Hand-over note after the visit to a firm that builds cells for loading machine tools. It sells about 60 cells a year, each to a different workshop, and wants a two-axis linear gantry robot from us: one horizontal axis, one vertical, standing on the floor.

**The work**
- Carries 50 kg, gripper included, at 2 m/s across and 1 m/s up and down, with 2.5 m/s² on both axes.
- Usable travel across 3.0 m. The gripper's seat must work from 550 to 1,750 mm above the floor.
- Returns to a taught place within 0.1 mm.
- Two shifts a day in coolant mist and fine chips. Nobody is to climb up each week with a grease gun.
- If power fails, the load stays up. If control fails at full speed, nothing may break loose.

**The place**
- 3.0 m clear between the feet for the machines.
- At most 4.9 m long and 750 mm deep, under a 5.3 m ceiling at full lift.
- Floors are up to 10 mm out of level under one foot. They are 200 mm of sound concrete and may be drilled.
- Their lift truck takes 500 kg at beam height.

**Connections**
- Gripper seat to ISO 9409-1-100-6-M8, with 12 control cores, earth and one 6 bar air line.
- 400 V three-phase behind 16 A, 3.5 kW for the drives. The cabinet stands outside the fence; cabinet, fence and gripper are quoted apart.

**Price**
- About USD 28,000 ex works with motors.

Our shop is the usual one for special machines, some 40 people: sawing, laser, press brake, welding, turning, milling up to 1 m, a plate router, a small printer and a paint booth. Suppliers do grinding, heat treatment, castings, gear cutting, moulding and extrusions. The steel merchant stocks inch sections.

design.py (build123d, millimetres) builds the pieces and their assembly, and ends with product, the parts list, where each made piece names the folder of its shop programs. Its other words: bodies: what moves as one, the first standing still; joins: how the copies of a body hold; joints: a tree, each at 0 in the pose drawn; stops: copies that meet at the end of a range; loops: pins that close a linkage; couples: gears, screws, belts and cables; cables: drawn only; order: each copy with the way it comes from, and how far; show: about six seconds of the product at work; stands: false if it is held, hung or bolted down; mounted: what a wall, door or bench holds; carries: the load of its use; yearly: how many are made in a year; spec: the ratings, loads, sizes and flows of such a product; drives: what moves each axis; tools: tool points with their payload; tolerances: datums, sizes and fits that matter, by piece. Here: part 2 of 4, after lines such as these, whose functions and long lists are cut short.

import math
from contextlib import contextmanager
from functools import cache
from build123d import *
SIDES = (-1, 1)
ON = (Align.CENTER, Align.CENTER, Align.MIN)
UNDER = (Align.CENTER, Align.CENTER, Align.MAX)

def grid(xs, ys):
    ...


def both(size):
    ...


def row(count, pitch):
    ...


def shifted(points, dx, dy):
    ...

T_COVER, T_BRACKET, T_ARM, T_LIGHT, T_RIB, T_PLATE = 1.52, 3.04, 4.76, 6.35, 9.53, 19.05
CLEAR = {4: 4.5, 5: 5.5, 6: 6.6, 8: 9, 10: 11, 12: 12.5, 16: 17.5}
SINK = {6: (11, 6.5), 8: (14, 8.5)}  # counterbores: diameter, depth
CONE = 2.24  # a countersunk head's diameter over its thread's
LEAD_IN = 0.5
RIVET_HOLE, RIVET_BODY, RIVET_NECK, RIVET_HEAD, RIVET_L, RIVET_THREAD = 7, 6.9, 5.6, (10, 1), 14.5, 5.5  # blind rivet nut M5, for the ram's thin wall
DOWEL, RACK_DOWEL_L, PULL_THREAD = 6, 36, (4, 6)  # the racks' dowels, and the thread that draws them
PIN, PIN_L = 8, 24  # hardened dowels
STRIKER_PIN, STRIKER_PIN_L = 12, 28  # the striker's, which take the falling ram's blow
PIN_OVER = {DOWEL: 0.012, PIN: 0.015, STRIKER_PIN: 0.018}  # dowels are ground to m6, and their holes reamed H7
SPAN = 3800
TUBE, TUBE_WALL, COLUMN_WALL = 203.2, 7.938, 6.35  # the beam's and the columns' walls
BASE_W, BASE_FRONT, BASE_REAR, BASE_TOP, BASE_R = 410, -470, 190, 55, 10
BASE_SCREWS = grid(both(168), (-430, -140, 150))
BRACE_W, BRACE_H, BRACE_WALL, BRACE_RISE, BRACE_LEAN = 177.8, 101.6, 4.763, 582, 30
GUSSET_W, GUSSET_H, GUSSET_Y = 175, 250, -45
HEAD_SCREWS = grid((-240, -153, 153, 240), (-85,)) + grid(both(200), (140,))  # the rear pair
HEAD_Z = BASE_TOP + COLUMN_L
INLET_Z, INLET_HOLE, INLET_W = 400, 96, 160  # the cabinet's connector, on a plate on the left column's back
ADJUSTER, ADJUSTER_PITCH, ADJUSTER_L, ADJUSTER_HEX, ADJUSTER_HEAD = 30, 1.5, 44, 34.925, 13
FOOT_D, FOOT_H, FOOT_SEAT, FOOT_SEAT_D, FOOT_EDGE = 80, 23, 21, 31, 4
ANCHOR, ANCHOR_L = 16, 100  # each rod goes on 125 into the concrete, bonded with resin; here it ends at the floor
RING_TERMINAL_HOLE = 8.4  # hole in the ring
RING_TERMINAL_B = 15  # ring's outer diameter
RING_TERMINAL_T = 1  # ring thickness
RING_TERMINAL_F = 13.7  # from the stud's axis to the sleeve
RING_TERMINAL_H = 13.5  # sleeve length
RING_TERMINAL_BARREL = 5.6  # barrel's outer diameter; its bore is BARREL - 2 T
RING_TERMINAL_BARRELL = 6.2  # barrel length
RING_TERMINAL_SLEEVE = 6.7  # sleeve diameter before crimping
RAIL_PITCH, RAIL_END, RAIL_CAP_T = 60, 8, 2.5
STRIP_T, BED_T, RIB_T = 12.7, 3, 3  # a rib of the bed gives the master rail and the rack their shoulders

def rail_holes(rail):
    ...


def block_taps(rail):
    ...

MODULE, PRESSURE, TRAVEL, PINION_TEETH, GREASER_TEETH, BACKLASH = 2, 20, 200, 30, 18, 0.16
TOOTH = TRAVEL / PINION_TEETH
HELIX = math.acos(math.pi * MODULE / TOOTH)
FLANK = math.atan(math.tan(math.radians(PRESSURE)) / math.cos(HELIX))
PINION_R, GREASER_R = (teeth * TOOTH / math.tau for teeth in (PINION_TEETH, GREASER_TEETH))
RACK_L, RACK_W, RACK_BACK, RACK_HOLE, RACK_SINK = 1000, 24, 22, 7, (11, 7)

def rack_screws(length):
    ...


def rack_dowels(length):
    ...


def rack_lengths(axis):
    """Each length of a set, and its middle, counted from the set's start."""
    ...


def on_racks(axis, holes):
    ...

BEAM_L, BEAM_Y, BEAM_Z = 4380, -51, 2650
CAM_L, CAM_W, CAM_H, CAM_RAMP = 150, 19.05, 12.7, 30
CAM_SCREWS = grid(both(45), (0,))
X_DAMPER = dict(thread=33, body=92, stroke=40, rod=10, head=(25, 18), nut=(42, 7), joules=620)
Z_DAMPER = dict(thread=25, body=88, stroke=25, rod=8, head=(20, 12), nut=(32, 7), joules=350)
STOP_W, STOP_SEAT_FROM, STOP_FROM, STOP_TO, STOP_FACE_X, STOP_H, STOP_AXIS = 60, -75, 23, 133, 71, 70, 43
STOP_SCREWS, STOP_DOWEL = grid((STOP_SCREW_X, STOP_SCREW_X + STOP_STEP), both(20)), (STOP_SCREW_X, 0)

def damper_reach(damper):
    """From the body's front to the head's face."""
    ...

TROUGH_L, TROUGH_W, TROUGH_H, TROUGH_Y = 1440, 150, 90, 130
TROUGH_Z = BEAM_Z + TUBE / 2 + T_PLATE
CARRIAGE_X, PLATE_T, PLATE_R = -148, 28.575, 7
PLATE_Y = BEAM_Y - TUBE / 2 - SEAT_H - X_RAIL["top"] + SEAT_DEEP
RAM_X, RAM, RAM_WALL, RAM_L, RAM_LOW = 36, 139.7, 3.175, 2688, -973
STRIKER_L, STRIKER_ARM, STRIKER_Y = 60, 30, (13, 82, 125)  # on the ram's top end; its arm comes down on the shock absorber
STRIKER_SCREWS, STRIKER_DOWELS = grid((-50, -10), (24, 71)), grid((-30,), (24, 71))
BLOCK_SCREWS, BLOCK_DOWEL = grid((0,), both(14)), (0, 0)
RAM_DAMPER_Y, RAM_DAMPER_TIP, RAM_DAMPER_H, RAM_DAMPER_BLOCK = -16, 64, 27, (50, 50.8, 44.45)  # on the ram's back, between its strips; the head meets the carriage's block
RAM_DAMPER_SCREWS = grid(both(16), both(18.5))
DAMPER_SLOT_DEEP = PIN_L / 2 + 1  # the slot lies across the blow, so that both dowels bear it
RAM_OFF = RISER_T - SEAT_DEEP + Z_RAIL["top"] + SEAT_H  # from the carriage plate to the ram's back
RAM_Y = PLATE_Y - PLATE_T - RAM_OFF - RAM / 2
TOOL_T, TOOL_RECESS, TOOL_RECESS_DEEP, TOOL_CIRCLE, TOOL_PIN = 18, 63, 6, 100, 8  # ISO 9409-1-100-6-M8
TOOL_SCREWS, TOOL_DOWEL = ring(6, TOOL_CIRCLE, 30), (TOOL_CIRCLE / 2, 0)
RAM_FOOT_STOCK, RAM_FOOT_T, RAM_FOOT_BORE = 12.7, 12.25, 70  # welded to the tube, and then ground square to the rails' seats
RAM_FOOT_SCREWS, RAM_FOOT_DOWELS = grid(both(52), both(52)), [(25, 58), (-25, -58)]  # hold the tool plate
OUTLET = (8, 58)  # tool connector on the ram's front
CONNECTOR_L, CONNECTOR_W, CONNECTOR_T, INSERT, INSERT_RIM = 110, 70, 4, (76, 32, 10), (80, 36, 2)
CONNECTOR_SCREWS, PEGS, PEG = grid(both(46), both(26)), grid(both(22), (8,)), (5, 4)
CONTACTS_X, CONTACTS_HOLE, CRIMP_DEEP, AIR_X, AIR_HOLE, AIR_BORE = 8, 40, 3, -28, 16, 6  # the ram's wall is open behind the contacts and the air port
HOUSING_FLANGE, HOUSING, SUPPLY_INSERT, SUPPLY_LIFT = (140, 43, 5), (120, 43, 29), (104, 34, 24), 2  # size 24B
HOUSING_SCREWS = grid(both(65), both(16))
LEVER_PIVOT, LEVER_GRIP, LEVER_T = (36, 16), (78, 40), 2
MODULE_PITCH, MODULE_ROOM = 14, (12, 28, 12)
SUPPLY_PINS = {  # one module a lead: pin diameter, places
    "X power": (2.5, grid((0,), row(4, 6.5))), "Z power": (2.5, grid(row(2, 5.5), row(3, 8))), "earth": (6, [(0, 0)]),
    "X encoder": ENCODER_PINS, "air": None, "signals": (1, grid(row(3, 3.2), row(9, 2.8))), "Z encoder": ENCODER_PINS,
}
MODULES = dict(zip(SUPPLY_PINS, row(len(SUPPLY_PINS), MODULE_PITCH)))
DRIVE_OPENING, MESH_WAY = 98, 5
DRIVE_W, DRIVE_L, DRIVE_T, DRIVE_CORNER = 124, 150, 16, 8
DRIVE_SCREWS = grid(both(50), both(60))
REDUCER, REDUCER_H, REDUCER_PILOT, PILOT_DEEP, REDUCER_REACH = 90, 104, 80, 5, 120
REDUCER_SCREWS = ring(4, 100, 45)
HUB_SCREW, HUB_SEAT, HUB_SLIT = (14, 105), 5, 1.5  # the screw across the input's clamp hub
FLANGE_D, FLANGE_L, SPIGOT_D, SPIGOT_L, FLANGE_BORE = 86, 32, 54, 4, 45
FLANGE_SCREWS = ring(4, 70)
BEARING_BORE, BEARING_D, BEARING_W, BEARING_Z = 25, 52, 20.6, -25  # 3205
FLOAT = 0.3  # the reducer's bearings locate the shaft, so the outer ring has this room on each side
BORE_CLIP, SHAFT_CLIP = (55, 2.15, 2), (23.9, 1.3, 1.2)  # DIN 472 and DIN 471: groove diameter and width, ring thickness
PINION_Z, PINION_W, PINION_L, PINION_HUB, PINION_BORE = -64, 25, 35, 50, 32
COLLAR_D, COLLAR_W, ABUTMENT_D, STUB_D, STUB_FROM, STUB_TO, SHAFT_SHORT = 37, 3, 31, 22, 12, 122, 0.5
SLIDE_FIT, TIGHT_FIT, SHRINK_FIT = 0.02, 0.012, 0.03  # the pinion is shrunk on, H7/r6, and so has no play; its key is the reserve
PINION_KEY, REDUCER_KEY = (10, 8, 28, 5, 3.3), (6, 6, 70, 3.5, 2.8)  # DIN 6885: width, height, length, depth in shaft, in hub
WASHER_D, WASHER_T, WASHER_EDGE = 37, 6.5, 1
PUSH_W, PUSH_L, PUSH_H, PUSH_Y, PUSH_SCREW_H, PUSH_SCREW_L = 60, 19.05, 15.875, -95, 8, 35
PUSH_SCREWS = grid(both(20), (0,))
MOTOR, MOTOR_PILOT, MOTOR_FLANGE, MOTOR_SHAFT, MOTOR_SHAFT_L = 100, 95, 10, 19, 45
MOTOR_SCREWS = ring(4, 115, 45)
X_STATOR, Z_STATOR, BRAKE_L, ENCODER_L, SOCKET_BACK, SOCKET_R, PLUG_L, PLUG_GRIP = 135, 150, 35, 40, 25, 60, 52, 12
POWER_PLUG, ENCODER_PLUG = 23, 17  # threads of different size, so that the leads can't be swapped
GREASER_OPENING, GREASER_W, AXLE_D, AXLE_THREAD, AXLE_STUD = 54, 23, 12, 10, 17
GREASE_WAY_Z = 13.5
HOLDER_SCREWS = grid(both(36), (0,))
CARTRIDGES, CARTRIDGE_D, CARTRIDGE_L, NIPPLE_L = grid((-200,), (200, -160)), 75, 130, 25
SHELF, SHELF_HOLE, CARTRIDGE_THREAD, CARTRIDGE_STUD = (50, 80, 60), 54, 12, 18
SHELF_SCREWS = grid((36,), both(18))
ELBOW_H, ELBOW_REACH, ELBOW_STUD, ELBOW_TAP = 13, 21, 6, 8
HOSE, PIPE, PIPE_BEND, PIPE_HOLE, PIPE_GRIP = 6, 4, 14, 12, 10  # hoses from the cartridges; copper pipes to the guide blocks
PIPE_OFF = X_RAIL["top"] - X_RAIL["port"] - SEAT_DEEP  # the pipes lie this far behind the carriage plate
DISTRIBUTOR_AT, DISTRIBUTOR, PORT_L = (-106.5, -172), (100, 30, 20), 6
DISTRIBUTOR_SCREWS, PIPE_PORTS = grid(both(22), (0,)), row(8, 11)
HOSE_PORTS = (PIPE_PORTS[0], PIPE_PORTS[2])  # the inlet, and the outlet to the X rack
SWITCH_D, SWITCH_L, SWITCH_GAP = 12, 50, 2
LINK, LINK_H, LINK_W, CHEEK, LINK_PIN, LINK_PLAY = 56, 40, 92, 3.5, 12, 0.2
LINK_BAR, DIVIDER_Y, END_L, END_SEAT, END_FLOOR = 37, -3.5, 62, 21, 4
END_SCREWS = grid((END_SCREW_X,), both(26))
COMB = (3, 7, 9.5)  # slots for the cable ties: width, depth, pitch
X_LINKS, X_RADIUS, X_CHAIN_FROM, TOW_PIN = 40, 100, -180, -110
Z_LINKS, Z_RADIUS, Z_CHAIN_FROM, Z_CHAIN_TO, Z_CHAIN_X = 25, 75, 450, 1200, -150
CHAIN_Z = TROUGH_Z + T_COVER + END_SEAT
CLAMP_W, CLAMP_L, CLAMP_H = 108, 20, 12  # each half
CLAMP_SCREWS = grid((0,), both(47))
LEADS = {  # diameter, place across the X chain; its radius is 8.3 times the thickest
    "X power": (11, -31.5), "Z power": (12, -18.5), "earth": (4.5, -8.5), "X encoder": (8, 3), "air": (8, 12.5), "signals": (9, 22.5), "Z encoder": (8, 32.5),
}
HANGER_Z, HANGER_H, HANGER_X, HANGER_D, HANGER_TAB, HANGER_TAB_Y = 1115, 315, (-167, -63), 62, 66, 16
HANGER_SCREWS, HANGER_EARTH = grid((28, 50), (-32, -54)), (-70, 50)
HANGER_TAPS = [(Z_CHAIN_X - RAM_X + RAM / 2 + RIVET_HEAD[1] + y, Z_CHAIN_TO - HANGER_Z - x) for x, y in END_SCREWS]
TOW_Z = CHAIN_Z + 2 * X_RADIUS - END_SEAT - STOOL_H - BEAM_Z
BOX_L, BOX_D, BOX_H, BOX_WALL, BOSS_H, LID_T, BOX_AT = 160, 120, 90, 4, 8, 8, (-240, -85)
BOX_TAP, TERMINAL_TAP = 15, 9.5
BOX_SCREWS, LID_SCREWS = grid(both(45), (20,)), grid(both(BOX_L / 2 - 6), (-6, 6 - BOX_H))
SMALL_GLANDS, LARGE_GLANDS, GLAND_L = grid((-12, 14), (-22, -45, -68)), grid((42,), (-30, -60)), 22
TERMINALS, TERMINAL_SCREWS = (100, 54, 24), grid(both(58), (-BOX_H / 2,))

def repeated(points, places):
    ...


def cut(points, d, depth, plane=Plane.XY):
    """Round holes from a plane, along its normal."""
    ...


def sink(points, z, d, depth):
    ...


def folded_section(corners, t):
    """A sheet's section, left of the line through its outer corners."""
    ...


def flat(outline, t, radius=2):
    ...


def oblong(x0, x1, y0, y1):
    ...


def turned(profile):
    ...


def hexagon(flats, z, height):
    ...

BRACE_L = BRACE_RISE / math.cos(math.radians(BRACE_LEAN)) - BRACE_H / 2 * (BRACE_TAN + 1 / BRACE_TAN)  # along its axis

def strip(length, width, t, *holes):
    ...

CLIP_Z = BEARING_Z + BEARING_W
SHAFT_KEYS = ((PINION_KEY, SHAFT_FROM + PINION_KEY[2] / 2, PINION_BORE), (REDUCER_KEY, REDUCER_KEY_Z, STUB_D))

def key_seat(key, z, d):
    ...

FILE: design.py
def make_striker():
    inner, outer, tip = STRIKER_Y
    with BuildPart() as striker:
        add(flat([(-STRIKER_L, inner), (0, inner), (0, tip), (-STRIKER_ARM, tip), (-STRIKER_ARM, outer), (-STRIKER_L, outer)], T_PLATE, 3))
        cut(STRIKER_SCREWS, CLEAR[8], T_PLATE)
        cut(STRIKER_DOWELS, STRIKER_PIN, T_PLATE)
    return striker.part


def make_stop_pad():
    return strip(*RAM_DAMPER_BLOCK[:2], STRIP_T, {6: RAM_DAMPER_SCREWS, PIN: [BLOCK_DOWEL]})


def make_ram_damper_block():
    with BuildPart() as block:
        add(strip(*RAM_DAMPER_BLOCK, {CLEAR[6]: RAM_DAMPER_SCREWS}))
        cut([BLOCK_DOWEL], PIN, DAMPER_SLOT_DEEP)
        cut([(0, RAM_DAMPER_H)], Z_DAMPER["thread"], RAM_DAMPER_BLOCK[0], Plane.YZ.offset(-RAM_DAMPER_BLOCK[0] / 2))
    return block.part


def ram_end(t):
    return flat(oblong(*both(RAM / 2), *both(RAM / 2)), t, 2 * RAM_WALL)


def make_ram_foot():
    """The tool plate's seat is z = 0."""
    with BuildPart() as foot:
        add(ram_end(RAM_FOOT_T))
        cut([(0, 0)], RAM_FOOT_BORE, RAM_FOOT_T)
        cut(RAM_FOOT_SCREWS, 8, RAM_FOOT_T)
        cut(RAM_FOOT_DOWELS, PIN, RAM_FOOT_T)
    return foot.part


def make_tool_plate():
    """The gripper's face is z = 0."""
    with BuildPart() as plate:
        add(ram_end(TOOL_T))
        cut([(0, 0)], TOOL_RECESS, TOOL_RECESS_DEEP)
        chamfer(plate.faces().sort_by(Axis.Z)[0].inner_wires().edges(), LEAD_IN)
        cut(TOOL_SCREWS, 8, TOOL_T)
        cut([TOOL_DOWEL], TOOL_PIN, TOOL_T)
        cut(RAM_FOOT_SCREWS, CLEAR[8], TOOL_T)
        cut(RAM_FOOT_SCREWS, *SINK[8])
        cut(RAM_FOOT_DOWELS, PIN, TOOL_T)
    return plate.part


def make_chain_hanger():
    """Its tab lies on x = 0."""
    t = T_LIGHT
    with BuildPart() as hanger:
        extrude(Plane.YZ.offset(HANGER_X[0]) * folded_section([(0, HANGER_H), (0, 0), (HANGER_D, 0)], t), amount=HANGER_X[1] - HANGER_X[0], dir=(1, 0, 0))
        extrude(Plane.XZ.offset(-HANGER_TAB_Y) * folded_section([(0, -HANGER_TAB), (0, t), (HANGER_X[1], t)], t), amount=HANGER_D - HANGER_TAB_Y, dir=(0, 1, 0))
        cut(HANGER_SCREWS, CLEAR[5], t, Plane.YZ.offset(-t))
        cut(HANGER_TAPS, 6, t, Plane.XZ.offset(-t))
        cut([HANGER_EARTH], 8, t)
    return hanger.part


# ---------------------------------------------------------------- bought: guides and gears
def rail_section(rail, play=0):
    w, n, h = rail["width"] / 2 + play, rail["waist"] / 2 + play, rail["height"]
    with BuildSketch(Plane.YZ) as section:
        Polygon((0, -play), (w, -play), (w, 0.45 * h), (n, 0.58 * h), (n, 0.68 * h), (w, 0.8 * h), (w, 0.95 * h + play), (w - 0.05 * h, h + play), (0, h + play), align=None)
        mirror(about=Plane.YZ)
    return section.sketch


def make_rail(rail):
    with BuildPart() as bar:
        extrude(rail_section(rail), amount=rail["length"] / 2, both=True)
        cut(grid(rail_holes(rail), (0,)), rail["hole"], rail["height"])
        sink(grid(rail_holes(rail), (0,)), rail["height"], *rail["sink"])
    return bar.part


def make_bed(ends, width, taps, rib=None, *holes):
    """Lies on its strip and shares its axes; the screws pass through it into the steel."""
    with BuildPart() as bed:
        for sides, height in [(both(width / 2), BED_T)] + [(rib, BED_T + RIB_T)] * bool(rib):
            with BuildSketch():
                Polygon(*oblong(*ends, *sides), align=None)
            extrude(amount=height, dir=(0, 0, 1))
        for kind in ({CLEAR[d]: points for d, points in taps.items()}, *holes):
            for d, points in kind.items():
                cut(points, d, BED_T + RIB_T)
    return bed.part


def make_rail_caps(rail):
    """The set that closes a rail's counterbores, flush under the wipers."""
    cap = Cylinder(rail["sink"][0] / 2, RAIL_CAP_T, align=UNDER).solid()
    return Part([Pos(x, 0, rail["height"]) * cap for x in rail_holes(rail)])


def grease_port(rail):
    return Plane((rail["block"][0] / 2, 0, rail["port"]), z_dir=(-1, 0, 0))


def make_guide_block(rail):
    (length, steel, width), height = rail["block"], rail["top"] - rail["gap"]
    with BuildPart() as block:
        with Locations((0, 0, rail["gap"])):
            Box(steel, width, height, align=ON)
            Box(length, width - 1.5, height - 1.5, align=ON)  # end caps with wipers
        extrude(rail_section(rail, 0.1), amount=length, both=True, mode=Mode.SUBTRACT)
        sink(block_taps(rail), rail["top"], rail["screw"], rail["deep"])
        cut([(0, 0)], 6, ELBOW_TAP, grease_port(rail))
    return block.part


@cache
def make_rack(length):
    """Pitch line on y = 0, teeth toward -y; its ends slant along the middle of a gap."""
    slant, root = RACK_W * math.tan(HELIX), 1.25 * MODULE
    tip_half, root_half = (TOOTH / 4 + depth * math.tan(FLANK) for depth in (-MODULE, root))
    teeth = [(x + dx, y) for x in row(round(length / TOOTH), TOOTH) for dx, y in ((-root_half, root), (-tip_half, -MODULE), (tip_half, -MODULE), (root_half, root))]
    outline = [(-length / 2, root), *teeth, (length / 2, root), (length / 2, RACK_BACK), (-length / 2, RACK_BACK)]
    with BuildPart() as rack:
        with BuildSketch(), Locations((-slant / 2, 0)):
            Polygon(*outline, align=None)
        extrude(amount=math.hypot(RACK_W, slant), dir=Vector(slant, 0, RACK_W).normalized())
        cut(rack_screws(length), RACK_HOLE, RACK_W)
        sink(rack_screws(length), RACK_W, *RACK_SINK)
        cut(rack_dowels(length), DOWEL, RACK_W)  # bought as 5.7 pilots; reamed with the strip once the lengths are gauged and screwed down
    return rack.part


def make_rack_set(axis):
    """Matched lengths, butted end to end from x = 0."""
    return Part([Pos(x, 0) * make_rack(length).solid() for length, x in rack_lengths(axis)])


def helical_wheel(teeth, width):
    """Left-handed; at z = 0 a tooth points along +y."""
    r = teeth * TOOTH / math.tau
    base, root, tip = r * math.cos(FLANK), r - 1.25 * MODULE, r + MODULE

    def flank(k, side, radius):
        roll = math.acos(min(base / radius, 1))
        half = (TOOTH / 2 - BACKLASH) / (2 * r) + math.tan(FLANK) - FLANK - math.tan(roll) + roll
        angle = math.pi / 2 + math.tau * k / teeth + side * half
        return radius * math.cos(angle), radius * math.sin(angle)

    with BuildSketch() as section:
        with BuildLine():
            for k in range(teeth):
                for side in SIDES:
                    ThreePointArc(*(flank(k, side, radius) for radius in (root, r, tip)))
                Line(flank(k, -1, tip), flank(k, 1, tip))
                Line(flank(k, 1, root), flank(k + 1, -1, root))
        make_face()
    return Solid.extrude_linear_with_rotation(section.face(), (0, 0, 0), (0, 0, width), -math.degrees(width * math.tan(HELIX) / r))


def keyed_bore(d, key, z, length):
    with Locations((0, 0, z)):
        Cylinder(d / 2, length, align=ON, mode=Mode.SUBTRACT)
        Box(key[0], d / 2 + key[4], length, align=(Align.CENTER, Align.MIN, Align.MIN), mode=Mode.SUBTRACT)


def make_pinion():
    with BuildPart() as pinion:
        add(helical_wheel(PINION_TEETH, PINION_W))
        with Locations((0, 0, PINION_W)):
            Cylinder(PINION_HUB / 2, PINION_L - PINION_W, align=ON)
        keyed_bore(PINION_BORE, PINION_KEY, 0, PINION_L)
    return pinion.part


def make_greasing_pinion():
    with BuildPart() as wheel:
        add(helical_wheel(GREASER_TEETH, GREASER_W))
        cut([(0, 0)], AXLE_D + 0.1, GREASER_W)
        cut([(0, 0)], AXLE_D + 3, 3, Plane.XY.offset(GREASE_WAY_Z - 1.5))
        cut([(0, GREASE_WAY_Z)], 2, 4 * GREASER_R, Plane.YZ.offset(-2 * GREASER_R))
    return wheel.part


def make_greaser_axle():
    low, high, r = PINION_Z - 0.2, PINION_Z + GREASER_W + 0.2, AXLE_D / 2
    with BuildPart() as axle:
        add(turned([(0, low - 3), (9, low - 3), (9, low), (r, low), (r, high), (8, high), (8, 0), (AXLE_THREAD / 2, 0), (AXLE_THREAD / 2, AXLE_STUD), (0, AXLE_STUD)]))
        sink([(0, 0)], AXLE_STUD, 6, ELBOW_TAP)
        sink([(0, 0)], AXLE_STUD, 3, AXLE_STUD - PINION_Z - GREASER_W / 2)
        cut([(0, PINION_Z + GREASE_WAY_Z)], 2, AXLE_D, Plane.YZ.offset(-r))  # the grease's way into the wheel
    return axle.part


def make_elbow(tube):
    with BuildPart() as elbow:
        add(hexagon(10, 0, 4))
        Cylinder(3, ELBOW_STUD, align=UNDER)
        with Locations((0, 0, ELBOW_H - 9)):
            Cylinder(5, 15.5, align=ON)
        with Locations(Plane.XZ), Locations((0, ELBOW_H)):
            Cylinder(4.8, ELBOW_REACH, align=ON)
        cut([(0, ELBOW_H)], tube + 0.2, ELBOW_REACH, Plane.XZ)
        sink([(0, 0)], ELBOW_H, 3, ELBOW_H + ELBOW_STUD)
    return elbow.part


def make_distributor():
    """The pipes leave toward -y, and the hoses toward +y."""
    with BuildPart() as distributor:
        Box(*DISTRIBUTOR, align=ON)
        for ports, tube, side in ((PIPE_PORTS, PIPE, -1), (HOSE_PORTS, HOSE, 1)):
            mouth, places = Plane((0, side * (DISTRIBUTOR[1] / 2 + PORT_L), PIPE_OFF), x_dir=(1, 0, 0), z_dir=(0, -side, 0)), grid(ports, (0,))
            with Locations(mouth), Locations(*places):
                Cylinder(tube / 2 + 2, PORT_L, align=ON)
            cut(places, tube + 0.2, PIPE_GRIP, mouth)
        cut(DISTRIBUTOR_SCREWS, CLEAR[5], DISTRIBUTOR[2])
    return distributor.part


def make_cartridge():
    r = CARTRIDGE_D / 2
    return turned([(3.1, -NIPPLE_L), (5, -NIPPLE_L), (5, -CARTRIDGE_STUD), (CARTRIDGE_THREAD / 2, -CARTRIDGE_STUD), (CARTRIDGE_THREAD / 2, 0), (14, 0), (r, 14), (r, CARTRIDGE_L - 35), (r - 5, CARTRIDGE_L - 30), (r - 5, CARTRIDGE_L - 3), (r - 8, CARTRIDGE_L), (0, CARTRIDGE_L), (0, -10), (3.1, -10)])


# ---------------------------------------------------------------- bought: reducers and motors
REDUCER_AXIS = Plane((0, 0, REDUCER_H / 2), x_dir=(1, 0, 0), z_dir=(0, 1, 0))  # the input's axis


def make_reducer_housing():
    with BuildPart() as housing:
        Box(REDUCER, REDUCER, REDUCER_H, align=ON)
        chamfer(housing.edges().filter_by(Axis.Z), 5)
        Cylinder((REDUCER_PILOT - SLIDE_FIT) / 2, PILOT_DEEP, align=UNDER)
        with Locations(REDUCER_AXIS):
            Cylinder(39, REDUCER_REACH, align=ON)
        with BuildSketch(REDUCER_AXIS.offset(REDUCER_REACH)):
            RectangleRounded(MOTOR, MOTOR, 8)
        extrude(amount=-20)
        cut([(0, 0)], 76, 76, Plane.XY.offset(14))
        cut([(0, 0)], 40.1, REDUCER_H + PILOT_DEEP, Plane.XY.offset(-PILOT_DEEP))
        for d, start, end in ((30.1, 30, 55), (66, 55, 95), (44, 95, 116), (MOTOR_PILOT + SLIDE_FIT, 116, REDUCER_REACH)):
            cut([(0, 0)], d, end - start, REDUCER_AXIS.offset(start))
        cut(MOTOR_SCREWS, 8, 20, REDUCER_AXIS.offset(REDUCER_REACH - 20))
        cut(REDUCER_SCREWS, 6, 13)
        cut([HUB_SCREW], 10, MOTOR, Plane(REDUCER_AXIS.location * Plane.XZ.location))  # a key's way to the clamp hub
    return housing.part


HOLLOW = (STUB_FROM - DRIVE_T, STUB_TO + 2 - DRIVE_T)  # the hollow shaft's ends


def make_reducer_output():
    with BuildPart() as output:
        add(turned([(0, HOLLOW[0]), (20, HOLLOW[0]), (20, 14.1), (37, 14.1), (37, 36.5), (22, 42.5), (20, 42.5), (20, 84), (25, 84), (25, 89.9), (20, 89.9), (20, HOLLOW[1]), (0, HOLLOW[1])]))
        keyed_bore(STUB_D, REDUCER_KEY, HOLLOW[0], HOLLOW[1] - HOLLOW[0])
    return output.part


def make_reducer_input():
    """Clamp hub, planet stage and bevel pinion."""
    floor, hub, end = REDUCER_REACH - MOTOR_SHAFT_L - 1, 94.9, 114
    with BuildPart() as stage:
        add(turned([(0, 22), (9, 22), (15, 37), (15, 55.1), (32, 55.1), (32, hub), (20, hub), (20, end), (MOTOR_SHAFT / 2, end), (MOTOR_SHAFT / 2, floor), (0, floor)]))
        with Locations((15, 0, end)):
            Box(20, HUB_SLIT, end - hub, align=UNDER, mode=Mode.SUBTRACT)
        cut([HUB_SCREW], 5, 20, Plane.XZ.offset(-20))
        cut([HUB_SCREW], CLEAR[5], 20, Plane.XZ)
        cut([HUB_SCREW], 9, 20, Plane.XZ.offset(HUB_SEAT))
    return stage.part


def motor_socket(z, thread):
    with Locations(Plane.YZ), Locations((0, z, 40)):
        Cylinder(thread / 2 + 1.5, SOCKET_R - 40, align=ON)
        Cylinder(thread / 2, SOCKET_R - 30, align=ON)


def octagon(length):
    with BuildPart() as body:
        with BuildSketch():
            RegularPolygon(MOTOR / 2, 8, major_radius=False, rotation=22.5)
        extrude(amount=length)
    return body.part


def make_motor_stator(length):
    with BuildPart() as stator:
        with BuildSketch():
            RectangleRounded(MOTOR, MOTOR, 8)
        extrude(amount=MOTOR_FLANGE)
        add(octagon(length))
        Cylinder(MOTOR_PILOT / 2, 3, align=UNDER)
        motor_socket(length - SOCKET_BACK, POWER_PLUG)
        cut(MOTOR_SCREWS, CLEAR[8], MOTOR_FLANGE)
        cut([(0, 0)], 61, length - 28, Plane.XY.offset(14))
        cut([(0, 0)], 25.1, length + 3, Plane.XY.offset(-3))
    return stator.part


def make_motor_rotor(length, tail):
    r = MOTOR_SHAFT / 2
    return turned([(0, -MOTOR_SHAFT_L), (r - LEAD_IN, -MOTOR_SHAFT_L), (r, LEAD_IN - MOTOR_SHAFT_L), (r, -3), (12.5, -3), (12.5, 14.1), (30, 14.1), (30, length - 14.1), (12.5, length - 14.1), (12.5, length + tail), (5, length + tail), (5, length + tail + 15), (0, length + tail + 15)])


def make_brake():
    with BuildPart() as brake:
        add(octagon(BRAKE_L))
        chamfer(brake.faces().filter_by(Axis.Z).edges(), 1)
        cut([(0, 0)], 25.2, BRAKE_L)
    return brake.part


def make_encoder():
    with BuildPart() as encoder:
        Cylinder(46, ENCODER_L, align=ON)
        chamfer(encoder.edges().sort_by(Axis.Z)[-1], 5)
        motor_socket(ENCODER_L / 2, ENCODER_PLUG)
        cut([(0, 0)], 26, 1)
        cut([(0, 0)], 10.4, 17)
    return encoder.part


def make_motor_plug(thread, cable):
    r, entry = thread / 2, cable / 2 + 0.1
    return turned([(r, 0), (r + 2, 0), (r + 2, 18), (r + 0.5, 18), (r + 0.5, PLUG_L - 10), (r - 2.5, PLUG_L), (entry, PLUG_L), (entry, PLUG_L - PLUG_GRIP), (0, PLUG_L - PLUG_GRIP), (0, 10.5), (r, 10.5)])


# ---------------------------------------------------------------- bought: chains and electrics
def cheeks(x, way, reach, outer):
    """A pair of side plates round the pivot at x: the outer pair has bores, the inner pair pins."""
    y = LINK_W / 2 - CHEEK - (0 if outer else CHEEK + LINK_PLAY)
    with BuildPart() as pair:
        with BuildSketch(Plane.XZ.offset(y)), Locations((x, 0)):
            Circle(LINK_H / 2)
            with Locations((way * reach / 2, 0)):
                Rectangle(reach, LINK_H)
            if outer:
                Circle((LINK_PIN + LINK_PLAY) / 2, mode=Mode.SUBTRACT)
        extrude(amount=CHEEK)
        with Locations(Plane.XZ.offset(y)), Locations((x, 0)):
            if not outer:
                Cylinder(LINK_PIN / 2, 2 * CHEEK, align=ON)
        mirror(about=Plane.XZ)
    return pair.part

def make_chain_link():
    free, inner = LINK_H / 2 + 1, LINK_W - 4 * CHEEK - 2 * LINK_PLAY
    with BuildPart() as link:
        add(cheeks(0, 1, LINK - free, True))
        add(cheeks(LINK, -1, LINK - free, False))
        with Locations((LINK / 2, 0, 0)):
            Box(LINK - 2 * free, LINK_W, LINK_H)
            Box(LINK - 2 * free, inner, LINK_H - 6, mode=Mode.SUBTRACT)
            with Locations(*((0, 0, z) for z in both(LINK_H / 2 - 1.5))):
                Box(LINK_BAR, inner - 2 * LINK_PLAY, 3)
            with Locations((0, DIVIDER_Y, 0)):
                Box(8, 2, LINK_H)  # keeps power from signals
    return link.part


def make_chain_end(outer):
    """The pivot is the origin; the floor is screwed down at z = -END_SEAT."""
    free, inner = LINK_H / 2 + 1, LINK_W - 4 * CHEEK - 2 * LINK_PLAY
    with BuildPart() as end:
        add(cheeks(0, 1, free + 8, outer))
        with Locations((free, 0, 0)):
            Box(8, LINK_W, LINK_H, align=(Align.MIN, Align.CENTER, Align.CENTER))
            Box(8, inner, LINK_H, align=(Align.MIN, Align.CENTER, Align.CENTER), mode=Mode.SUBTRACT)
        with Locations((free + 3, 0, -END_SEAT)):
            Box(END_L - free - 3, LINK_W, END_FLOOR, align=(Align.MIN, Align.CENTER, Align.MIN))
        cut(END_SCREWS, CLEAR[6], END_FLOOR, Plane.XY.offset(-END_SEAT))
        with Locations(*((END_L, y, -END_SEAT) for y in row(8, COMB[2]))):
            Box(2 * COMB[1], COMB[0], END_FLOOR, align=ON, mode=Mode.SUBTRACT)
    return end.part


def make_cable_clamp():
    """One half; the leads are laid in with their plugs on, and the other half is screwed over them."""
    with BuildPart() as clamp:
        Box(CLAMP_L, CLAMP_W, CLAMP_H, align=ON)
        cut(CLAMP_SCREWS, CLEAR[6], CLAMP_H)
        for d, y in LEADS.values():
            cut([(y, CLAMP_H)], d, CLAMP_L, Plane.YZ.offset(-CLAMP_L / 2))
    return clamp.part


def make_grommet(hole, t):
    r = hole / 2
    return turned([(r - 3, -2), (r + 0.5, -2), (r + 1.5, 0), (r, 0), (r, t), (r + 3, t), (r + 3, t + 2), (r - 3, t + 2)])


def make_insert_frame():
    with BuildPart() as frame:
        add(flat(oblong(*both(CONNECTOR_L / 2), *both(CONNECTOR_W / 2)), CONNECTOR_T, 4))
        with BuildSketch():
            RectangleRounded(INSERT[0] + 6, INSERT[1] + 6, 4)
        extrude(amount=INSERT[2] + 2)
        with Locations(Plane.XZ), Locations(*PEGS):
            Cylinder(PEG[0] / 2, INSERT[1] + 6 + 2 * PEG[1])  # the hood's levers hook on these
        Box(*INSERT[:2], 2 * INSERT[2], align=ON, mode=Mode.SUBTRACT)
        Box(*INSERT_RIM, align=ON, mode=Mode.SUBTRACT)
        cut(CONNECTOR_SCREWS, CLEAR[5], CONNECTOR_T)
        cut(CONNECTOR_SCREWS, RIVET_HEAD[0] + 0.5, RIVET_HEAD[1])
    return frame.part


def make_tool_connector():
    with BuildPart() as insert:
        Box(*INSERT, align=ON)
        Box(*INSERT_RIM, align=ON)
        with BuildSketch(), Locations((CONTACTS_X, 0)):
            RectangleRounded(CONTACTS_HOLE - 6, INSERT[1] - 8, 8)
        extrude(amount=CRIMP_DEEP, mode=Mode.SUBTRACT)
        sink(shifted(grid(row(4, 6), row(3, 7)), CONTACTS_X - 3, 0), INSERT[2], 3, 6)
        sink([(CONTACTS_X + 13, 0)], INSERT[2], 4, 6)  # earth
        cut([(AIR_X, 0)], AIR_BORE, INSERT[2])  # the air port keys the plug too
        cut([(AIR_X, 0)], LEADS["air"][0] + 0.2, CRIMP_DEEP)
    return insert.part


def make_supply_housing():
    with BuildPart() as housing:
        for length, width, height in (HOUSING_FLANGE, HOUSING):
            with BuildSketch():
                RectangleRounded(length, width, 4)
            extrude(amount=height)
        Box(*SUPPLY_INSERT[:2], HOUSING[2], align=ON, mode=Mode.SUBTRACT)
        cut(HOUSING_SCREWS, CLEAR[4], HOUSING_FLANGE[2])
        with BuildSketch(Plane.XZ.offset(HOUSING[1] / 2)):  # two levers that lock the hood
            SlotCenterPoint((Vector(LEVER_PIVOT) + Vector(LEVER_GRIP)) / 2, LEVER_GRIP, 12)
        extrude(amount=LEVER_T)
        with Locations(Plane.XZ), Locations(LEVER_GRIP):
            Cylinder(4, HOUSING[1])
        mirror(about=Plane.XZ)
        mirror(about=Plane.YZ)
    return housing.part


def make_supply_connector():
    """It has pins, so that the cabinet's live cable ends in covered sockets."""
    floor = SUPPLY_INSERT[2] - MODULE_ROOM[2]
    with BuildPart() as insert:
        Box(*SUPPLY_INSERT, align=ON)
        for lead, x in MODULES.items():
            with Locations((x, 0, floor)):
                Box(*MODULE_ROOM, align=ON, mode=Mode.SUBTRACT)
                if SUPPLY_PINS[lead]:
                    d, places = SUPPLY_PINS[lead]
                    with Locations(*places):
                        Cylinder(d / 2, MODULE_ROOM[2] - 2, align=ON)
        cut([(MODULES["air"], 0)], AIR_BORE, floor)
        cut([(MODULES["air"], 0)], LEADS["air"][0] + 0.2, CRIMP_DEEP)
    return insert.part


def make_junction_box():
    """Hangs by its top, z = 0, and is open toward +y."""
    with BuildPart() as box:
        Box(BOX_L, BOX_D, BOX_H, align=UNDER)
        fillet(box.edges().filter_by(Axis.Y), 4)
        with Locations((0, BOX_WALL, -BOX_WALL)):
            Box(BOX_L - 2 * BOX_WALL, BOX_D, BOX_H - 2 * BOX_WALL, align=UNDER, mode=Mode.SUBTRACT)
        mouth, floor, side = Plane.XZ.offset(-BOX_D / 2), Plane.XZ.offset(BOX_D / 2 - BOX_WALL - BOSS_H), Plane.YZ.offset(BOX_L / 2 - BOX_WALL)
        with Locations(mouth), Locations(*LID_SCREWS):
            Box(9, 9, 20, align=ON)
        with Locations(floor), Locations(*TERMINAL_SCREWS):
            Cylinder(5, BOSS_H, align=ON)
        with Locations(*BOX_SCREWS):
            Cylinder(7, BOX_TAP + 2, align=UNDER)
        cut(LID_SCREWS, 4, 12, mouth)
        cut(TERMINAL_SCREWS, 4, TERMINAL_TAP, floor)
        sink(BOX_SCREWS, 0, 6, BOX_TAP)
        cut(SMALL_GLANDS, 12, BOX_WALL, side)
        cut(LARGE_GLANDS, 16, BOX_WALL, side)
    return box.part


def make_junction_lid():
    with BuildPart() as lid:
        with BuildSketch(), Locations((0, -BOX_H / 2)):
            RectangleRounded(BOX_L, BOX_H, 4)
        extrude(amount=-LID_T)
        sink(LID_SCREWS, 0, CLEAR[4], LID_T)
    return lid.part


def make_terminal_row():
    length, width, height = TERMINALS
    with BuildPart() as terminals:
        Box(length + 30, 35, 2, align=ON)  # EN 60715 rail
        with Locations(*grid(row(16, length / 16), (0,))):
            Box(length / 16 - 0.4, width, height, align=ON)
        cut([(x, 0) for x, _ in TERMINAL_SCREWS], CLEAR[4], 2)
    return terminals.part


def make_gland(thread, cable):
    with BuildPart() as gland:
        add(turned([(0, -6), (thread / 2, -6), (thread / 2, 0), (thread / 2 + 1, 0), (thread / 2 + 1, GLAND_L - 4), (thread / 2 - 2, GLAND_L), (0, GLAND_L)]))
        add(hexagon(thread + 3, 0, 5))
        add(hexagon(thread + 3, 9, 7))
        sink([(0, 0)], GLAND_L, cable + 0.2, GLAND_L + 6)
    return gland.part


def make_switch():
    r = SWITCH_D / 2
    return turned([(0, 0), (r - LEAD_IN, 0), (r, LEAD_IN), (r, SWITCH_L - 5), (r - 2, SWITCH_L - 5), (r - 2, SWITCH_L), (0, SWITCH_L)])


# ---------------------------------------------------------------- bought: standard parts
def make_damper(damper):
    """Threaded from end to end; its front, at z = 0, is a positive stop for the head."""
    r, bore, floor = damper["thread"] / 2, damper["rod"] / 2, -damper["stroke"] - 12
    return turned([(0, -damper["body"]), (r - 1, -damper["body"]), (r, 1 - damper["body"]), (r, -1), (r - 1, 0), (bore, 0), (bore, floor), (0, floor)])


def make_damper_rod(damper):
    r, head, tip = damper["rod"] / 2, damper["head"][0] / 2, damper_reach(damper)
    return turned([(0, -10), (r, -10), (r, damper["stroke"]), (head, damper["stroke"]), (head, tip - 1), (head - 1, tip), (0, tip)])


def make_ring(bore, d, h):
    return turned([(bore / 2, 0), (d / 2, 0), (d / 2, h), (bore / 2, h)])


def make_split_ring(bore, d, h, gap):
    with BuildPart() as clip:
        add(make_ring(bore, d, h))
        Box(gap, d, h, align=(Align.CENTER, Align.MAX, Align.MIN), mode=Mode.SUBTRACT)
    return clip.part


def make_key(key, round_ends):
    with BuildPart() as bar:
        with BuildSketch():
            (SlotOverall if round_ends else Rectangle)(key[2], key[0])
        extrude(amount=key[1])
    return bar.part


def make_rivet_nut():
    (head, t), body, neck = RIVET_HEAD, RIVET_BODY / 2, RIVET_NECK / 2
    return turned([(2.5, -RIVET_L), (body - 0.4, -RIVET_L), (body, 0.4 - RIVET_L), (body, 0), (head / 2, 0), (head / 2, t), (neck, t), (neck, RIVET_THREAD - RIVET_L), (2.5, RIVET_THREAD - RIVET_L)])


def make_ring_terminal_terminal():
    with BuildPart() as terminal:
        with BuildSketch():
            Circle(RING_TERMINAL_B / 2)
            with Locations((RING_TERMINAL_F / 2 - 0.1, 0)):
                Rectangle(RING_TERMINAL_F - 0.2, 0.85 * RING_TERMINAL_BARREL)  # the neck, which runs into the barrel
            Circle(RING_TERMINAL_HOLE / 2, mode=Mode.SUBTRACT)
        extrude(amount=RING_TERMINAL_T)
        with BuildSketch(Plane.YZ.offset(RING_TERMINAL_F - 0.8)):
            with Locations((0, RING_TERMINAL_BARREL / 2)):
                Circle(RING_TERMINAL_BARREL / 2)
                Circle(RING_TERMINAL_BARREL / 2 - RING_TERMINAL_T, mode=Mode.SUBTRACT)
        extrude(amount=RING_TERMINAL_BARRELL)
    return terminal.part


def make_ring_terminal_sleeve():
    with BuildPart() as sleeve:
        with BuildSketch(Plane.YZ.offset(RING_TERMINAL_F)):
            with Locations((0, RING_TERMINAL_BARREL / 2)):
                Circle(RING_TERMINAL_SLEEVE / 2)
                Circle(RING_TERMINAL_BARREL / 2 + 0.03, mode=Mode.SUBTRACT)
        extrude(amount=RING_TERMINAL_H)
        fillet(sleeve.edges().filter_by(GeomType.CIRCLE).group_by(Axis.X)[-1].sort_by(SortBy.RADIUS)[-1], 0.2)
    return sleeve.part


def make_lock_nut(thread, d, h):
    with BuildPart() as nut:
        add(make_ring(thread, d, h))
        with PolarLocations(d / 2, 4):
            Box(4, 5, h, align=ON, mode=Mode.SUBTRACT)
    return nut.part


FLATS = {6: 10, 8: 13, 10: 16, 12: 18, 16: 24}
KEY = {4: 3, 5: 4, 6: 5, 8: 6, 10: 8}


def shank(d, length):
    return [(0, -length), (d / 2 - 0.6, -length), (d / 2, 0.6 - length)]


def socketed(profile, flats, top, depth):
    with BuildPart() as screw:
        add(turned(profile))
        add(hexagon(flats, top - depth, depth), mode=Mode.SUBTRACT)
    return screw.part


@cache
def cap_screw(d, length):
    r = {4: 7, 5: 8.5, 6: 10, 8: 13, 10: 16}[d] / 2
    return socketed([*shank(d, length), (d / 2, 0), (r, 0), (r, 0.9 * d), (r - 0.09 * d, d), (0, d)], KEY[d], d, 0.55 * d)


@cache
def button_screw(d, length):
    r, h = {5: 9.5, 6: 10.5}[d] / 2, 0.55 * d
    return socketed([*shank(d, length), (d / 2, 0), (r, 0), (r, 0.15 * h), (0.8 * r, 0.62 * h), (0.5 * r, h), (0, h)], KEY[d] - 1, h, 0.65 * h)


@cache
def sunk_screw(d, length):
    r = CONE * d / 2
    return socketed([*shank(d, length), (d / 2, d / 2 - r), (r, 0), (0, 0)], KEY[d] - 1, 0, 0.42 * d)


def hex_bolt(d, length, head):
    with BuildPart() as bolt:
        add(turned([*shank(d, length), (d / 2, 0), (0, 0)]))
        add(hexagon(FLATS[d], 0, head))
    return bolt.part


def hex_nut(d, h):
    with BuildPart() as nut:
        add(hexagon(FLATS[d], 0, h))
        cut([(0, 0)], d, h)
    return nut.part


def pin(d, length):
    r, c = (d + PIN_OVER[d]) / 2, 0.1 * d
    return turned([(0, 0), (r - c, 0), (r, c), (r, length - c), (r - c, length), (0, length)])


def make_rack_dowel():
    with BuildPart() as dowel:
        add(pin(DOWEL, RACK_DOWEL_L))
        sink([(0, 0)], RACK_DOWEL_L, *PULL_THREAD)
    return dowel.part


# ---------------------------------------------------------------- placing
UP, DOWN, AHEAD, BACKWARD = (0, 0, 1), (0, 0, -1), (1, 0, 0), (-1, 0, 0)
FLIP, ABOUT, QUARTER = Rot(180, 0, 0), Rot(0, 0, 180), Rot(0, 0, 90)
BEHIND = Rot(0, 180, 0) * QUARTER
STANDARDS = {"Cap screw": "ISO4762", "Button screw": "ISO7380", "Countersunk screw": "ISO10642", "Hex bolt": "ISO4017"}
WASHERS = {6: (6.4, 12, 1.6), 8: (8.4, 16, 1.6), 10: (10.5, 20, 2), 16: (17, 30, 3)}
SPRING_WASHERS = {8: (8.1, 14.8, 2), 16: (16.2, 27.4, 3.5)}
PLACES, BODIES, SCREWS, JOINTS, JOINS, LOOPS, COUPLES, STEPS = {}, {"frame": []}, {}, [], [], [], [], [[]]


def facing(origin, x_dir, z_dir):
    return Plane(origin, x_dir, z_dir).location


def on(frame, points, z=0, turn=Location()):
    return [frame * Pos(x, y, z) * turn for x, y in points]


def point(frame, x=0, y=0, z=0):
    return [round(v, 4) for v in (frame * Pos(x, y, z)).position]


def heading(frame, way=UP):
    return [round(v, 5) for v in (frame * Pos(*way)).position - frame.position]


def way_of(body, frame, *stations):
    return [[body, point(frame, *at), heading(frame, way)] for at, way in stations]


def named(piece, places, body="frame"):
    """More copies of a piece, on a body: their names."""
    known = PLACES.setdefault(piece, [])
    names = [f"{piece}-{len(known) + k + 1}" for k in range(len(places))]
    known += places
    BODIES.setdefault(body, []).extend(names)
    return names


def put(names, frame, way=UP, travel=100):
    STEPS[-1].append({"put": names, "from": heading(frame, way), "travel": travel})
    return names


def fit(piece, places, body="frame", way=UP, travel=100):
    """One step of assembly; way is in the piece's own axes."""
    return put(named(piece, places, body), places[0], way, travel)


def screw(kind, d, length, places, body="frame", room=5):
    piece = f"{kind} M{d}x{length}"
    SCREWS[piece] = {"bought": f"{STANDARDS[kind]} M{d}x{length}", "finish": "blackened steel"}
    return fit(piece, places, body, travel=length + room)


def join(names, other, how="weld"):
    JOINS.extend([name, other, how] for name in names)
    return names


def hinge(body, parent, frame, way=UP, **words):
    JOINTS.append({"name": body, "type": "hinge", "on": parent, "moves": body, "at": point(frame), "axis": heading(frame, way), **words})


@contextmanager
def aside(name, frame, *moves):
    """A group that is built on the bench and then brought in; the moves lead outward from its place."""
    STEPS.append([])
    yield
    steps = STEPS.pop()
    STEPS[-1] += [{"group": name, "steps": steps}, {"put": ["@" + name], "path": [heading(frame, move) for move in moves]}]


# ---------------------------------------------------------------- sub-assemblies
def fit_earth(frame, body):
    """A ring terminal under a screw of its own, on bare metal. Gives the way of its lead into the barrel."""
    lug = frame * Pos(0, 0, WASHERS[8][2])
    fit("Washer M8", [frame], body, travel=20)
    put(named("Earth lug", [lug], body) + named("Earth lug sleeve", [lug], body), lug, travel=20)
    fit("Spring washer M8", [lug * Pos(0, 0, RING_TERMINAL_T)], body, travel=20)
    screw("Cap screw", 8, 16, [lug * Pos(0, 0, RING_TERMINAL_T + SPRING_WASHERS[8][2])], body)
    return way_of(body, lug, *(((RING_TERMINAL_F + x, 0, RING_TERMINAL_BARREL / 2), BACKWARD) for x in (RING_TERMINAL_H + 2, RING_TERMINAL_BARRELL)))


def fit_column(piece, x):
    floor, foot, head = Pos(x, 0, 0), Pos(x, 0, BASE_TOP), Pos(x, 0, HEAD_Z)
    fit("Levelling pad", on(floor, BASE_SCREWS))
    with aside(piece.lower(), floor, (0, 0, 200)):
        (base,) = fit("Base plate", [foot * Pos(0, 0, -T_PLATE)])
        (tube,) = join(fit(piece, [foot]), base)
        toe = foot * Pos(0, -TUBE / 2 - BRACE_L * math.sin(math.radians(BRACE_LEAN)))
        stays = put(named("Brace", [toe * Rot(-BRACE_LEAN, 0, 0)]), foot, (0, -1, 1)) + fit("Rear rib", [foot * facing((-T_RIB / 2, TUBE / 2, 0), (0, 1, 0), AHEAD)], way=(1, 1, 0))
        join(join(stays, base), tube)
        (plate,) = join(fit("Head plate", [head]), tube)
        for side in SIDES:
            join(join(fit("Head gusset", [head * facing((side * TUBE / 2, GUSSET_Y - side * T_RIB / 2, 0), (side, 0, 0), (0, side, 0))], way=(1, 1, 0)), tube), plate)
        fit("Lock nut", on(foot, BASE_SCREWS))
        fit("Adjuster", on(floor, BASE_SCREWS, FOOT_SEAT))
        fit("Lock nut", on(head, HEAD_SCREWS, 0, FLIP), travel=GUSSET_H + 50)
        fit("Adjuster", on(floor, HEAD_SCREWS, PAD_Z, FLIP), travel=GUSSET_H + 50)


def fit_anchors():
    """Once the beam has set the columns' distance, the floor is drilled through the adjusters and the rods are bonded in."""
    places, top = repeated(BASE_SCREWS, grid(both(SPAN / 2), (0,))), FOOT_SEAT + ADJUSTER_L + ADJUSTER_HEAD
    fit("Anchor", on(Location(), places, ANCHOR_L), travel=ANCHOR_L + 10)
    fit("Washer M16", on(Location(), places, top))
    fit("Nut M16", on(Location(), places, top + WASHERS[16][2]))


def mould_bed(piece, strip_copy, body):
    place = PLACES[strip_copy.removesuffix("-1")][0] * Pos(0, 0, STRIP_T)
    STEPS[-1].append({"put": join(named(piece, [place], body), strip_copy, "glue"), "in_place": "poured"})


def fit_rails(axis, rail, places, body, length):
    """The first rail is clamped to its shoulder while it is screwed down; the second is set parallel to it."""
    rails = fit(f"{axis} rail", places, body)
    screw("Cap screw", rail["screw"], length, [p for place in places for p in on(place, grid(rail_holes(rail), (0,)), rail["height"] - rail["sink"][1])], body)
    for caps, bar in zip(fit(f"{axis} rail caps", places, body, travel=10), rails):
        join([caps], bar, "press")


def fit_block_elbow(rail, block, outlet):
    """A swivel elbow in a guide block's grease port; outlet is in the block's axes. Gives its mouth."""
    elbow = block * facing(grease_port(rail).origin, Vector(AHEAD).cross(Vector(outlet)), AHEAD)
    fit("Block elbow", [elbow], "carriage", travel=10)
    return mouth_of(elbow)


def mouth_of(elbow):
    return elbow * facing((0, -ELBOW_REACH, ELBOW_H), AHEAD, (0, -1, 0))


def fit_dowels(places, seat, body):
    """Each place is a dowel's outer end."""
    join(fit("Dowel pin", [place * Pos(0, 0, -PIN_L) for place in places], body, travel=PIN_L + 10), seat, "press")


def fit_rack(axis, place, seat, body):
    fit(f"{axis} rack", [place], body)
    screw("Cap screw", 6, 30, on(place, on_racks(axis, rack_screws), RACK_W - RACK_SINK[1]), body)
    join(fit("Rack dowel", on(place, on_racks(axis, rack_dowels), RACK_W - RACK_DOWEL_L), body), seat, "press")


def fit_cams(places, length, body):
    fit("Cam", places, body)
    screw("Countersunk screw", 5, length, [p for place in places for p in on(place, CAM_SCREWS, CAM_H)], body)


def fit_damper(axis, damper, tip, nut_at, body):
    """Screwed in until its head stands at tip, and locked from behind. Gives the rod."""
    front = tip * Pos(0, 0, -damper_reach(damper))
    _, rod = put(named(f"{axis} damper", [front], body) + named(f"{axis} damper rod", [front], body), front, travel=damper["body"] + 5)
    fit(f"{axis} damper nut", [tip * Pos(0, 0, -nut_at) * FLIP], body, travel=damper["body"])
    return rod


def fit_end_stop(side, frame, beam):
    foot = frame * Pos(0, 0, T_ARM)
    fit_dowels(on(foot, [STOP_DOWEL], PIN_L / 2), beam, "frame")
    with aside(f"{side} end stop", frame, (0, 0, 100)):
        (base,) = fit("Stop base", [foot])
        join(fit("Stop face", [foot * facing((STOP_FACE_X, 0, T_PLATE), UP, AHEAD)], way=AHEAD), base)
    screw("Cap screw", 10, 35, on(foot, STOP_SCREWS, T_PLATE))
    return fit_damper("X", X_DAMPER, foot * facing((0, 0, T_PLATE + STOP_AXIS), UP, BACKWARD), STOP_FACE_X + T_PLATE, "frame")


def in_mesh(axis, frame, radius):
    """A wheel's frame, turned until a tooth stands in the rack's nearest gap."""
    x, _, z = (frame.inverse() * PLACES[f"{axis} rack"][0]).position
    gap = math.remainder(x + (PINION_Z - z - RACK_W / 2) * math.tan(HELIX), TOOTH)
    return frame * Rot(0, 0, -math.degrees(gap / radius))


def fit_end_washer(frame, body):
    fit("End washer", [frame], body)
    screw("Countersunk screw", 8, 25, [frame * Pos(0, 0, WASHER_T)], body)


def fit_drive(axis, frame, turn):
    """Reducer, shaft, bearing and pinion on their slotted plate, pushed into mesh and clamped; then the motor. Gives the motor's sockets."""
    pinion, rotor, spec = f"{axis} pinion", f"{axis} rotor", AXES[axis]
    spindle = in_mesh(axis, frame, PINION_R)
    reducer = frame * Pos(0, 0, DRIVE_T) * turn
    inlet = reducer * REDUCER_AXIS.location
    motor = inlet * Pos(0, 0, REDUCER_REACH) * turn * QUARTER
    keys = [spindle * key_seat(*seat).location for seat in SHAFT_KEYS]
    fit("Push block", [frame * Pos(0, PUSH_Y)], "carriage")
    screw("Cap screw", 6, 20, on(frame * Pos(0, PUSH_Y), PUSH_SCREWS, PUSH_H - SINK[6][1]), "carriage")
    with aside(f"{axis} drive", frame, (0, -MESH_WAY, 0), (0, 0, 120)):
        fit("Bearing flange", [frame], "carriage")
        with aside(f"{axis} shaft", frame, (0, 0, -170)):
            (shaft,) = fit("Drive shaft", [spindle], pinion)
            seat = spindle * Pos(0, 0, BEARING_Z)
            put(join(named("Bearing inner ring", [seat], pinion), shaft, "press") + named("Bearing outer ring", [seat], "carriage"), seat, travel=160)
            fit("Shaft circlip", [spindle * Pos(0, 0, CLIP_Z)], pinion, travel=140)
        fit("Bore circlip", [frame * Pos(0, 0, BEARING_Z - FLOAT - BORE_CLIP[2])], "carriage", DOWN, 50)
        fit("Drive plate", [frame], "carriage", travel=130)
        screw("Cap screw", 6, 35, on(frame, FLANGE_SCREWS, SINK[6][1] - FLANGE_L, FLIP), "carriage")
        fit("Reducer key", keys[1:], pinion, travel=10)
        _, output, hub = put(named(f"{axis} reducer", [reducer], "carriage") + named(f"{axis} reducer output", [spindle * Pos(0, 0, DRIVE_T)], pinion) + named(f"{axis} reducer input", [inlet], rotor), frame, travel=130)
        screw("Cap screw", 6, 20, on(frame, REDUCER_SCREWS, SINK[6][1], FLIP), "carriage")
        fit_end_washer(spindle * Pos(0, 0, DRIVE_T + HOLLOW[1]), pinion)
        fit("Pinion key", keys[:1], pinion, travel=10)
        (wheel,) = join(fit("Pinion", [spindle * Pos(0, 0, PINION_Z)], pinion, DOWN, 50), shaft, "press")
        fit_end_washer(spindle * Pos(0, 0, PINION_Z) * FLIP, pinion)
    screw("Cap screw", 8, PUSH_SCREW_L, [frame * facing((0, -DRIVE_L / 2 - PUSH_SCREW_L, PUSH_SCREW_H), AHEAD, (0, -1, 0))], "carriage")  # its tip sets the mesh
    fit("Washer M10", on(frame, DRIVE_SCREWS, DRIVE_T), "carriage")
    screw("Cap screw", 10, 40, on(frame, DRIVE_SCREWS, DRIVE_T + WASHERS[10][2]), "carriage")
    parts = named(f"{axis} motor", [motor], "carriage") + join(named(f"{axis} motor rotor", [motor], rotor), hub, "clamp")
    if spec["brake"]:
        parts += named(f"{axis} motor brake", [motor * Pos(0, 0, spec["stator"])], "carriage")
    put(parts + named(f"{axis} motor encoder", [motor * Pos(0, 0, spec["stator"] + spec["brake"])], "carriage"), motor, travel=60)
    screw("Cap screw", 8, 25, on(motor, MOTOR_SCREWS, MOTOR_FLANGE), "carriage")
    screw("Cap screw", 5, 16, on(inlet * Plane.XZ.location, [HUB_SCREW], HUB_SEAT), rotor, room=MOTOR / 2)
    hinge(pinion, "carriage", frame)
    hinge(rotor, "carriage", motor)
    COUPLES.append({"follows": pinion, "drive": axis, "ratio": spec["sense"] * 360 / TRAVEL, "between": [wheel, f"{axis} rack-1"]})
    COUPLES.append({"follows": rotor, "drive": pinion, "ratio": spec["ratio"], "between": [hub, output], "unit": True})
    sockets = {"power": spec["stator"] - SOCKET_BACK, "encoder": spec["stator"] + spec["brake"] + ENCODER_L / 2}
    return {f"{axis} {lead}": motor * facing((SOCKET_R, 0, z), UP, AHEAD) for lead, z in sockets.items()}


def fit_greaser(axis, frame):
    body = f"{axis} greaser"
    spindle = in_mesh(axis, frame, GREASER_R)
    elbow = frame * Pos(0, 0, AXLE_STUD)
    with aside(f"{axis} greasing set", frame, (0, -MESH_WAY, 0), (0, 0, 80)):
        fit("Greaser holder", [frame], "carriage")
        _, wheel = put(named("Greaser axle", [frame], "carriage") + named("Greasing pinion", [spindle * Pos(0, 0, PINION_Z)], body), frame, DOWN, 20)
        fit("Nut M10", [frame * Pos(0, 0, T_LIGHT)], "carriage", travel=20)
        fit("Elbow", [elbow], "carriage", travel=20)
    fit("Washer M6", on(frame, HOLDER_SCREWS, T_LIGHT), "carriage")
    screw("Cap screw", 6, 20, on(frame, HOLDER_SCREWS, T_LIGHT + WASHERS[6][2]), "carriage")
    hinge(body, "carriage", frame)
    COUPLES.append({"follows": body, "drive": axis, "ratio": AXES[axis]["sense"] * 360 / (GREASER_TEETH * TOOTH), "between": [wheel, f"{axis} rack-1"]})
    return mouth_of(elbow)


def fit_cartridge(frame):
    seat = frame * facing((0, 0, SHELF_HOLE), UP, BACKWARD)
    fit("Cartridge bracket", [frame], "carriage")
    screw("Cap screw", 6, 16, on(frame, SHELF_SCREWS, T_ARM), "carriage")
    fit("Grease cartridge", [seat], "carriage", travel=35)
    fit("Nut M12", [seat * Pos(0, 0, -T_ARM) * FLIP], "carriage", travel=50)
    return seat * Pos(0, 0, -NIPPLE_L) * FLIP


def fit_switches(axis, frame, holes, points, reach):
    """The switches look out of the bracket's back, reach beyond it. Gives their cable ends."""
    leg = frame * Plane.YZ.location
    with aside(f"{axis} switches", frame, (0, 0, 120)):
        fit(f"{axis} switch bracket", [frame], "carriage")
        fit("Thin nut M12x1", on(leg, points, T_BRACKET), "carriage", travel=10)
        fit("Proximity switch", on(leg, points, -reach), "carriage", travel=SWITCH_L)
        fit("Thin nut M12x1", on(leg, points, 0, FLIP), "carriage", travel=reach + 5)
    screw("Cap screw", 6, 16, on(frame, holes, T_BRACKET), "carriage")
    return on(leg, points, SWITCH_L - reach)


def link_headings(axis, stroke=0):
    """A chain lies straight, turns about in one arc and runs straight to its moving end."""
    chain = CHAINS[axis]
    count, reach, radius = chain["links"], chain["reach"] + stroke, chain["radius"]
    start = (count * LINK + reach) / 2

    def swept(s):
        arc = min(max(s, 0), radius * math.pi)
        return arc**2 / (2 * radius) + math.pi * max(s - arc, 0)

    for _ in range(80):
        sums = [swept(k * LINK - start) for k in range(count + 1)]
        headings = [(b - a) / LINK for a, b in zip(sums, sums[1:])]
        start += (reach - LINK * sum(map(math.cos, headings))) / 2
        radius += chain["radius"] - LINK * sum(map(math.sin, headings)) / 2
    return [math.degrees(h) for h in headings]


def pin_angles(axis, stroke=0):
    headings = link_headings(axis, stroke)
    return [b - a for a, b in zip([0, *headings], [*headings, 180])]


def fit_chain(axis, frame, fixed_to, towed_by):
    """Links are snapped together from the fixed end. Each half hangs on its own end, and one pin closes the two. Gives each link's body and place."""
    chain, angles, place, links = CHAINS[axis], pin_angles(axis), frame, []
    bodies = [fixed_to, *(f"{axis} link {k}" for k in range(1, len(angles))), towed_by]
    towed = []
    for k, angle in enumerate(angles):
        place = place * Rot(0, -angle, 0)
        # links stop straight, so that a run carries itself; the stops are not drawn
        pin_joint = {"name": f"{axis} pin {k}", "type": "hinge", "at": point(place), "range": [-angle, chain["turn"] - angle], "limp": True}
        if k < chain["closing"]:
            JOINTS.append(pin_joint | {"on": bodies[k], "moves": bodies[k + 1], "axis": heading(place, (0, -1, 0))})
        elif k > chain["closing"]:
            towed.insert(0, pin_joint | {"on": bodies[k + 1], "moves": bodies[k], "axis": heading(place, (0, 1, 0))})
        else:
            LOOPS.append({"between": bodies[k : k + 2], "at": point(place), "axis": heading(place, (0, 1, 0))})
        if k < len(angles) - 1:
            STEPS[-1].append({"put": named(chain["piece"], [place], bodies[k + 1]), "in_place": "opened"})
            links.append((bodies[k + 1], place))
        place = place * Pos(LINK, 0, 0)
    JOINTS.extend(towed)
    return links


def fit_chain_end(piece, frame, length, body):
    fit(piece, [frame], body, travel=60)
    screw("Button screw", 6, length, on(frame, END_SCREWS, END_FLOOR - END_SEAT), body)


def fit_clamps(places, length, body):
    fit("Cable clamp", places, body, travel=10)
    fit("Cable clamp", [place * Pos(0, 0, 2 * CLAMP_H) * Rot(0, 180, 0) for place in places], body, DOWN, 10)
    screw("Cap screw", 6, length, [p for place in places for p in on(place, CLAMP_SCREWS, 2 * CLAMP_H)], body)


# ---------------------------------------------------------------- the robot, in the order of assembly
AXES = {
    "X": dict(stator=X_STATOR, brake=0, ratio=5, sense=1, finish="blackened steel"),
    "Z": dict(stator=Z_STATOR, brake=BRAKE_L, ratio=10, sense=-1, finish="ground steel"),
}
CHAINS = {
    "X": dict(piece="X chain link", links=X_LINKS, radius=X_RADIUS, reach=CARRIAGE_X + TOW_PIN - X_CHAIN_FROM, turn=34, closing=26),
    "Z": dict(piece="Chain link", links=Z_LINKS, radius=Z_RADIUS, reach=Z_CHAIN_TO - Z_CHAIN_FROM, turn=46, closing=2),
}
PAD_Z = BEAM_Z - TUBE / 2 - T_PLATE
BEAM = Pos(0, BEAM_Y, BEAM_Z)
BEAM_FACE, BEAM_TOP = BEAM * Pos(0, -TUBE / 2, 0) * Rot(90, 0, 0), BEAM * Pos(0, 0, TUBE / 2)
CARRIAGE = Pos(CARRIAGE_X, 0, BEAM_Z)
BACK = CARRIAGE * Pos(0, PLATE_Y, 0) * Rot(90, 0, 0)
FACE = BACK * Pos(0, 0, PLATE_T)
RAM_BACK = FACE * Pos(RAM_X, 0, RAM_OFF) * BEHIND
RAM_FOOT = CARRIAGE * Pos(RAM_X, RAM_Y, RAM_LOW)
TOOL_SEAT = RAM_FOOT * Pos(0, 0, -RAM_FOOT_T)
TOOL_FACE = TOOL_SEAT * Pos(0, 0, -TOOL_T)
RAM_LEFT = CARRIAGE * facing((RAM_X - RAM / 2, RAM_Y, 0), UP, BACKWARD)
TROUGH = Pos(0, TROUGH_Y, TROUGH_Z)
TOW = CARRIAGE * facing((0, PLATE_Y, TOW_Z), (0, 1, 0), DOWN)
BOX = CARRIAGE * Pos(*BOX_AT, TOW_Z - T_LIGHT)
INLET = facing((-SPAN / 2, TUBE / 2, BASE_TOP + INLET_Z), AHEAD, (0, 1, 0))
TOOL_OUTLET = RAM_FOOT * facing((OUTLET[0], -RAM / 2, OUTLET[1]), UP, (0, -1, 0))
X_CHAIN = Pos(X_CHAIN_FROM, TROUGH_Y, CHAIN_Z)
Z_CHAIN = CARRIAGE * facing((Z_CHAIN_X, PLATE_Y - END_SEAT, Z_CHAIN_FROM), UP, (0, -1, 0))

# Columns
fit_column("Cable column", -SPAN / 2)
fit_column("Column", SPAN / 2)
inlet_plate = INLET * Pos(0, 0, T_LIGHT)
fit("Inlet plate", [INLET])
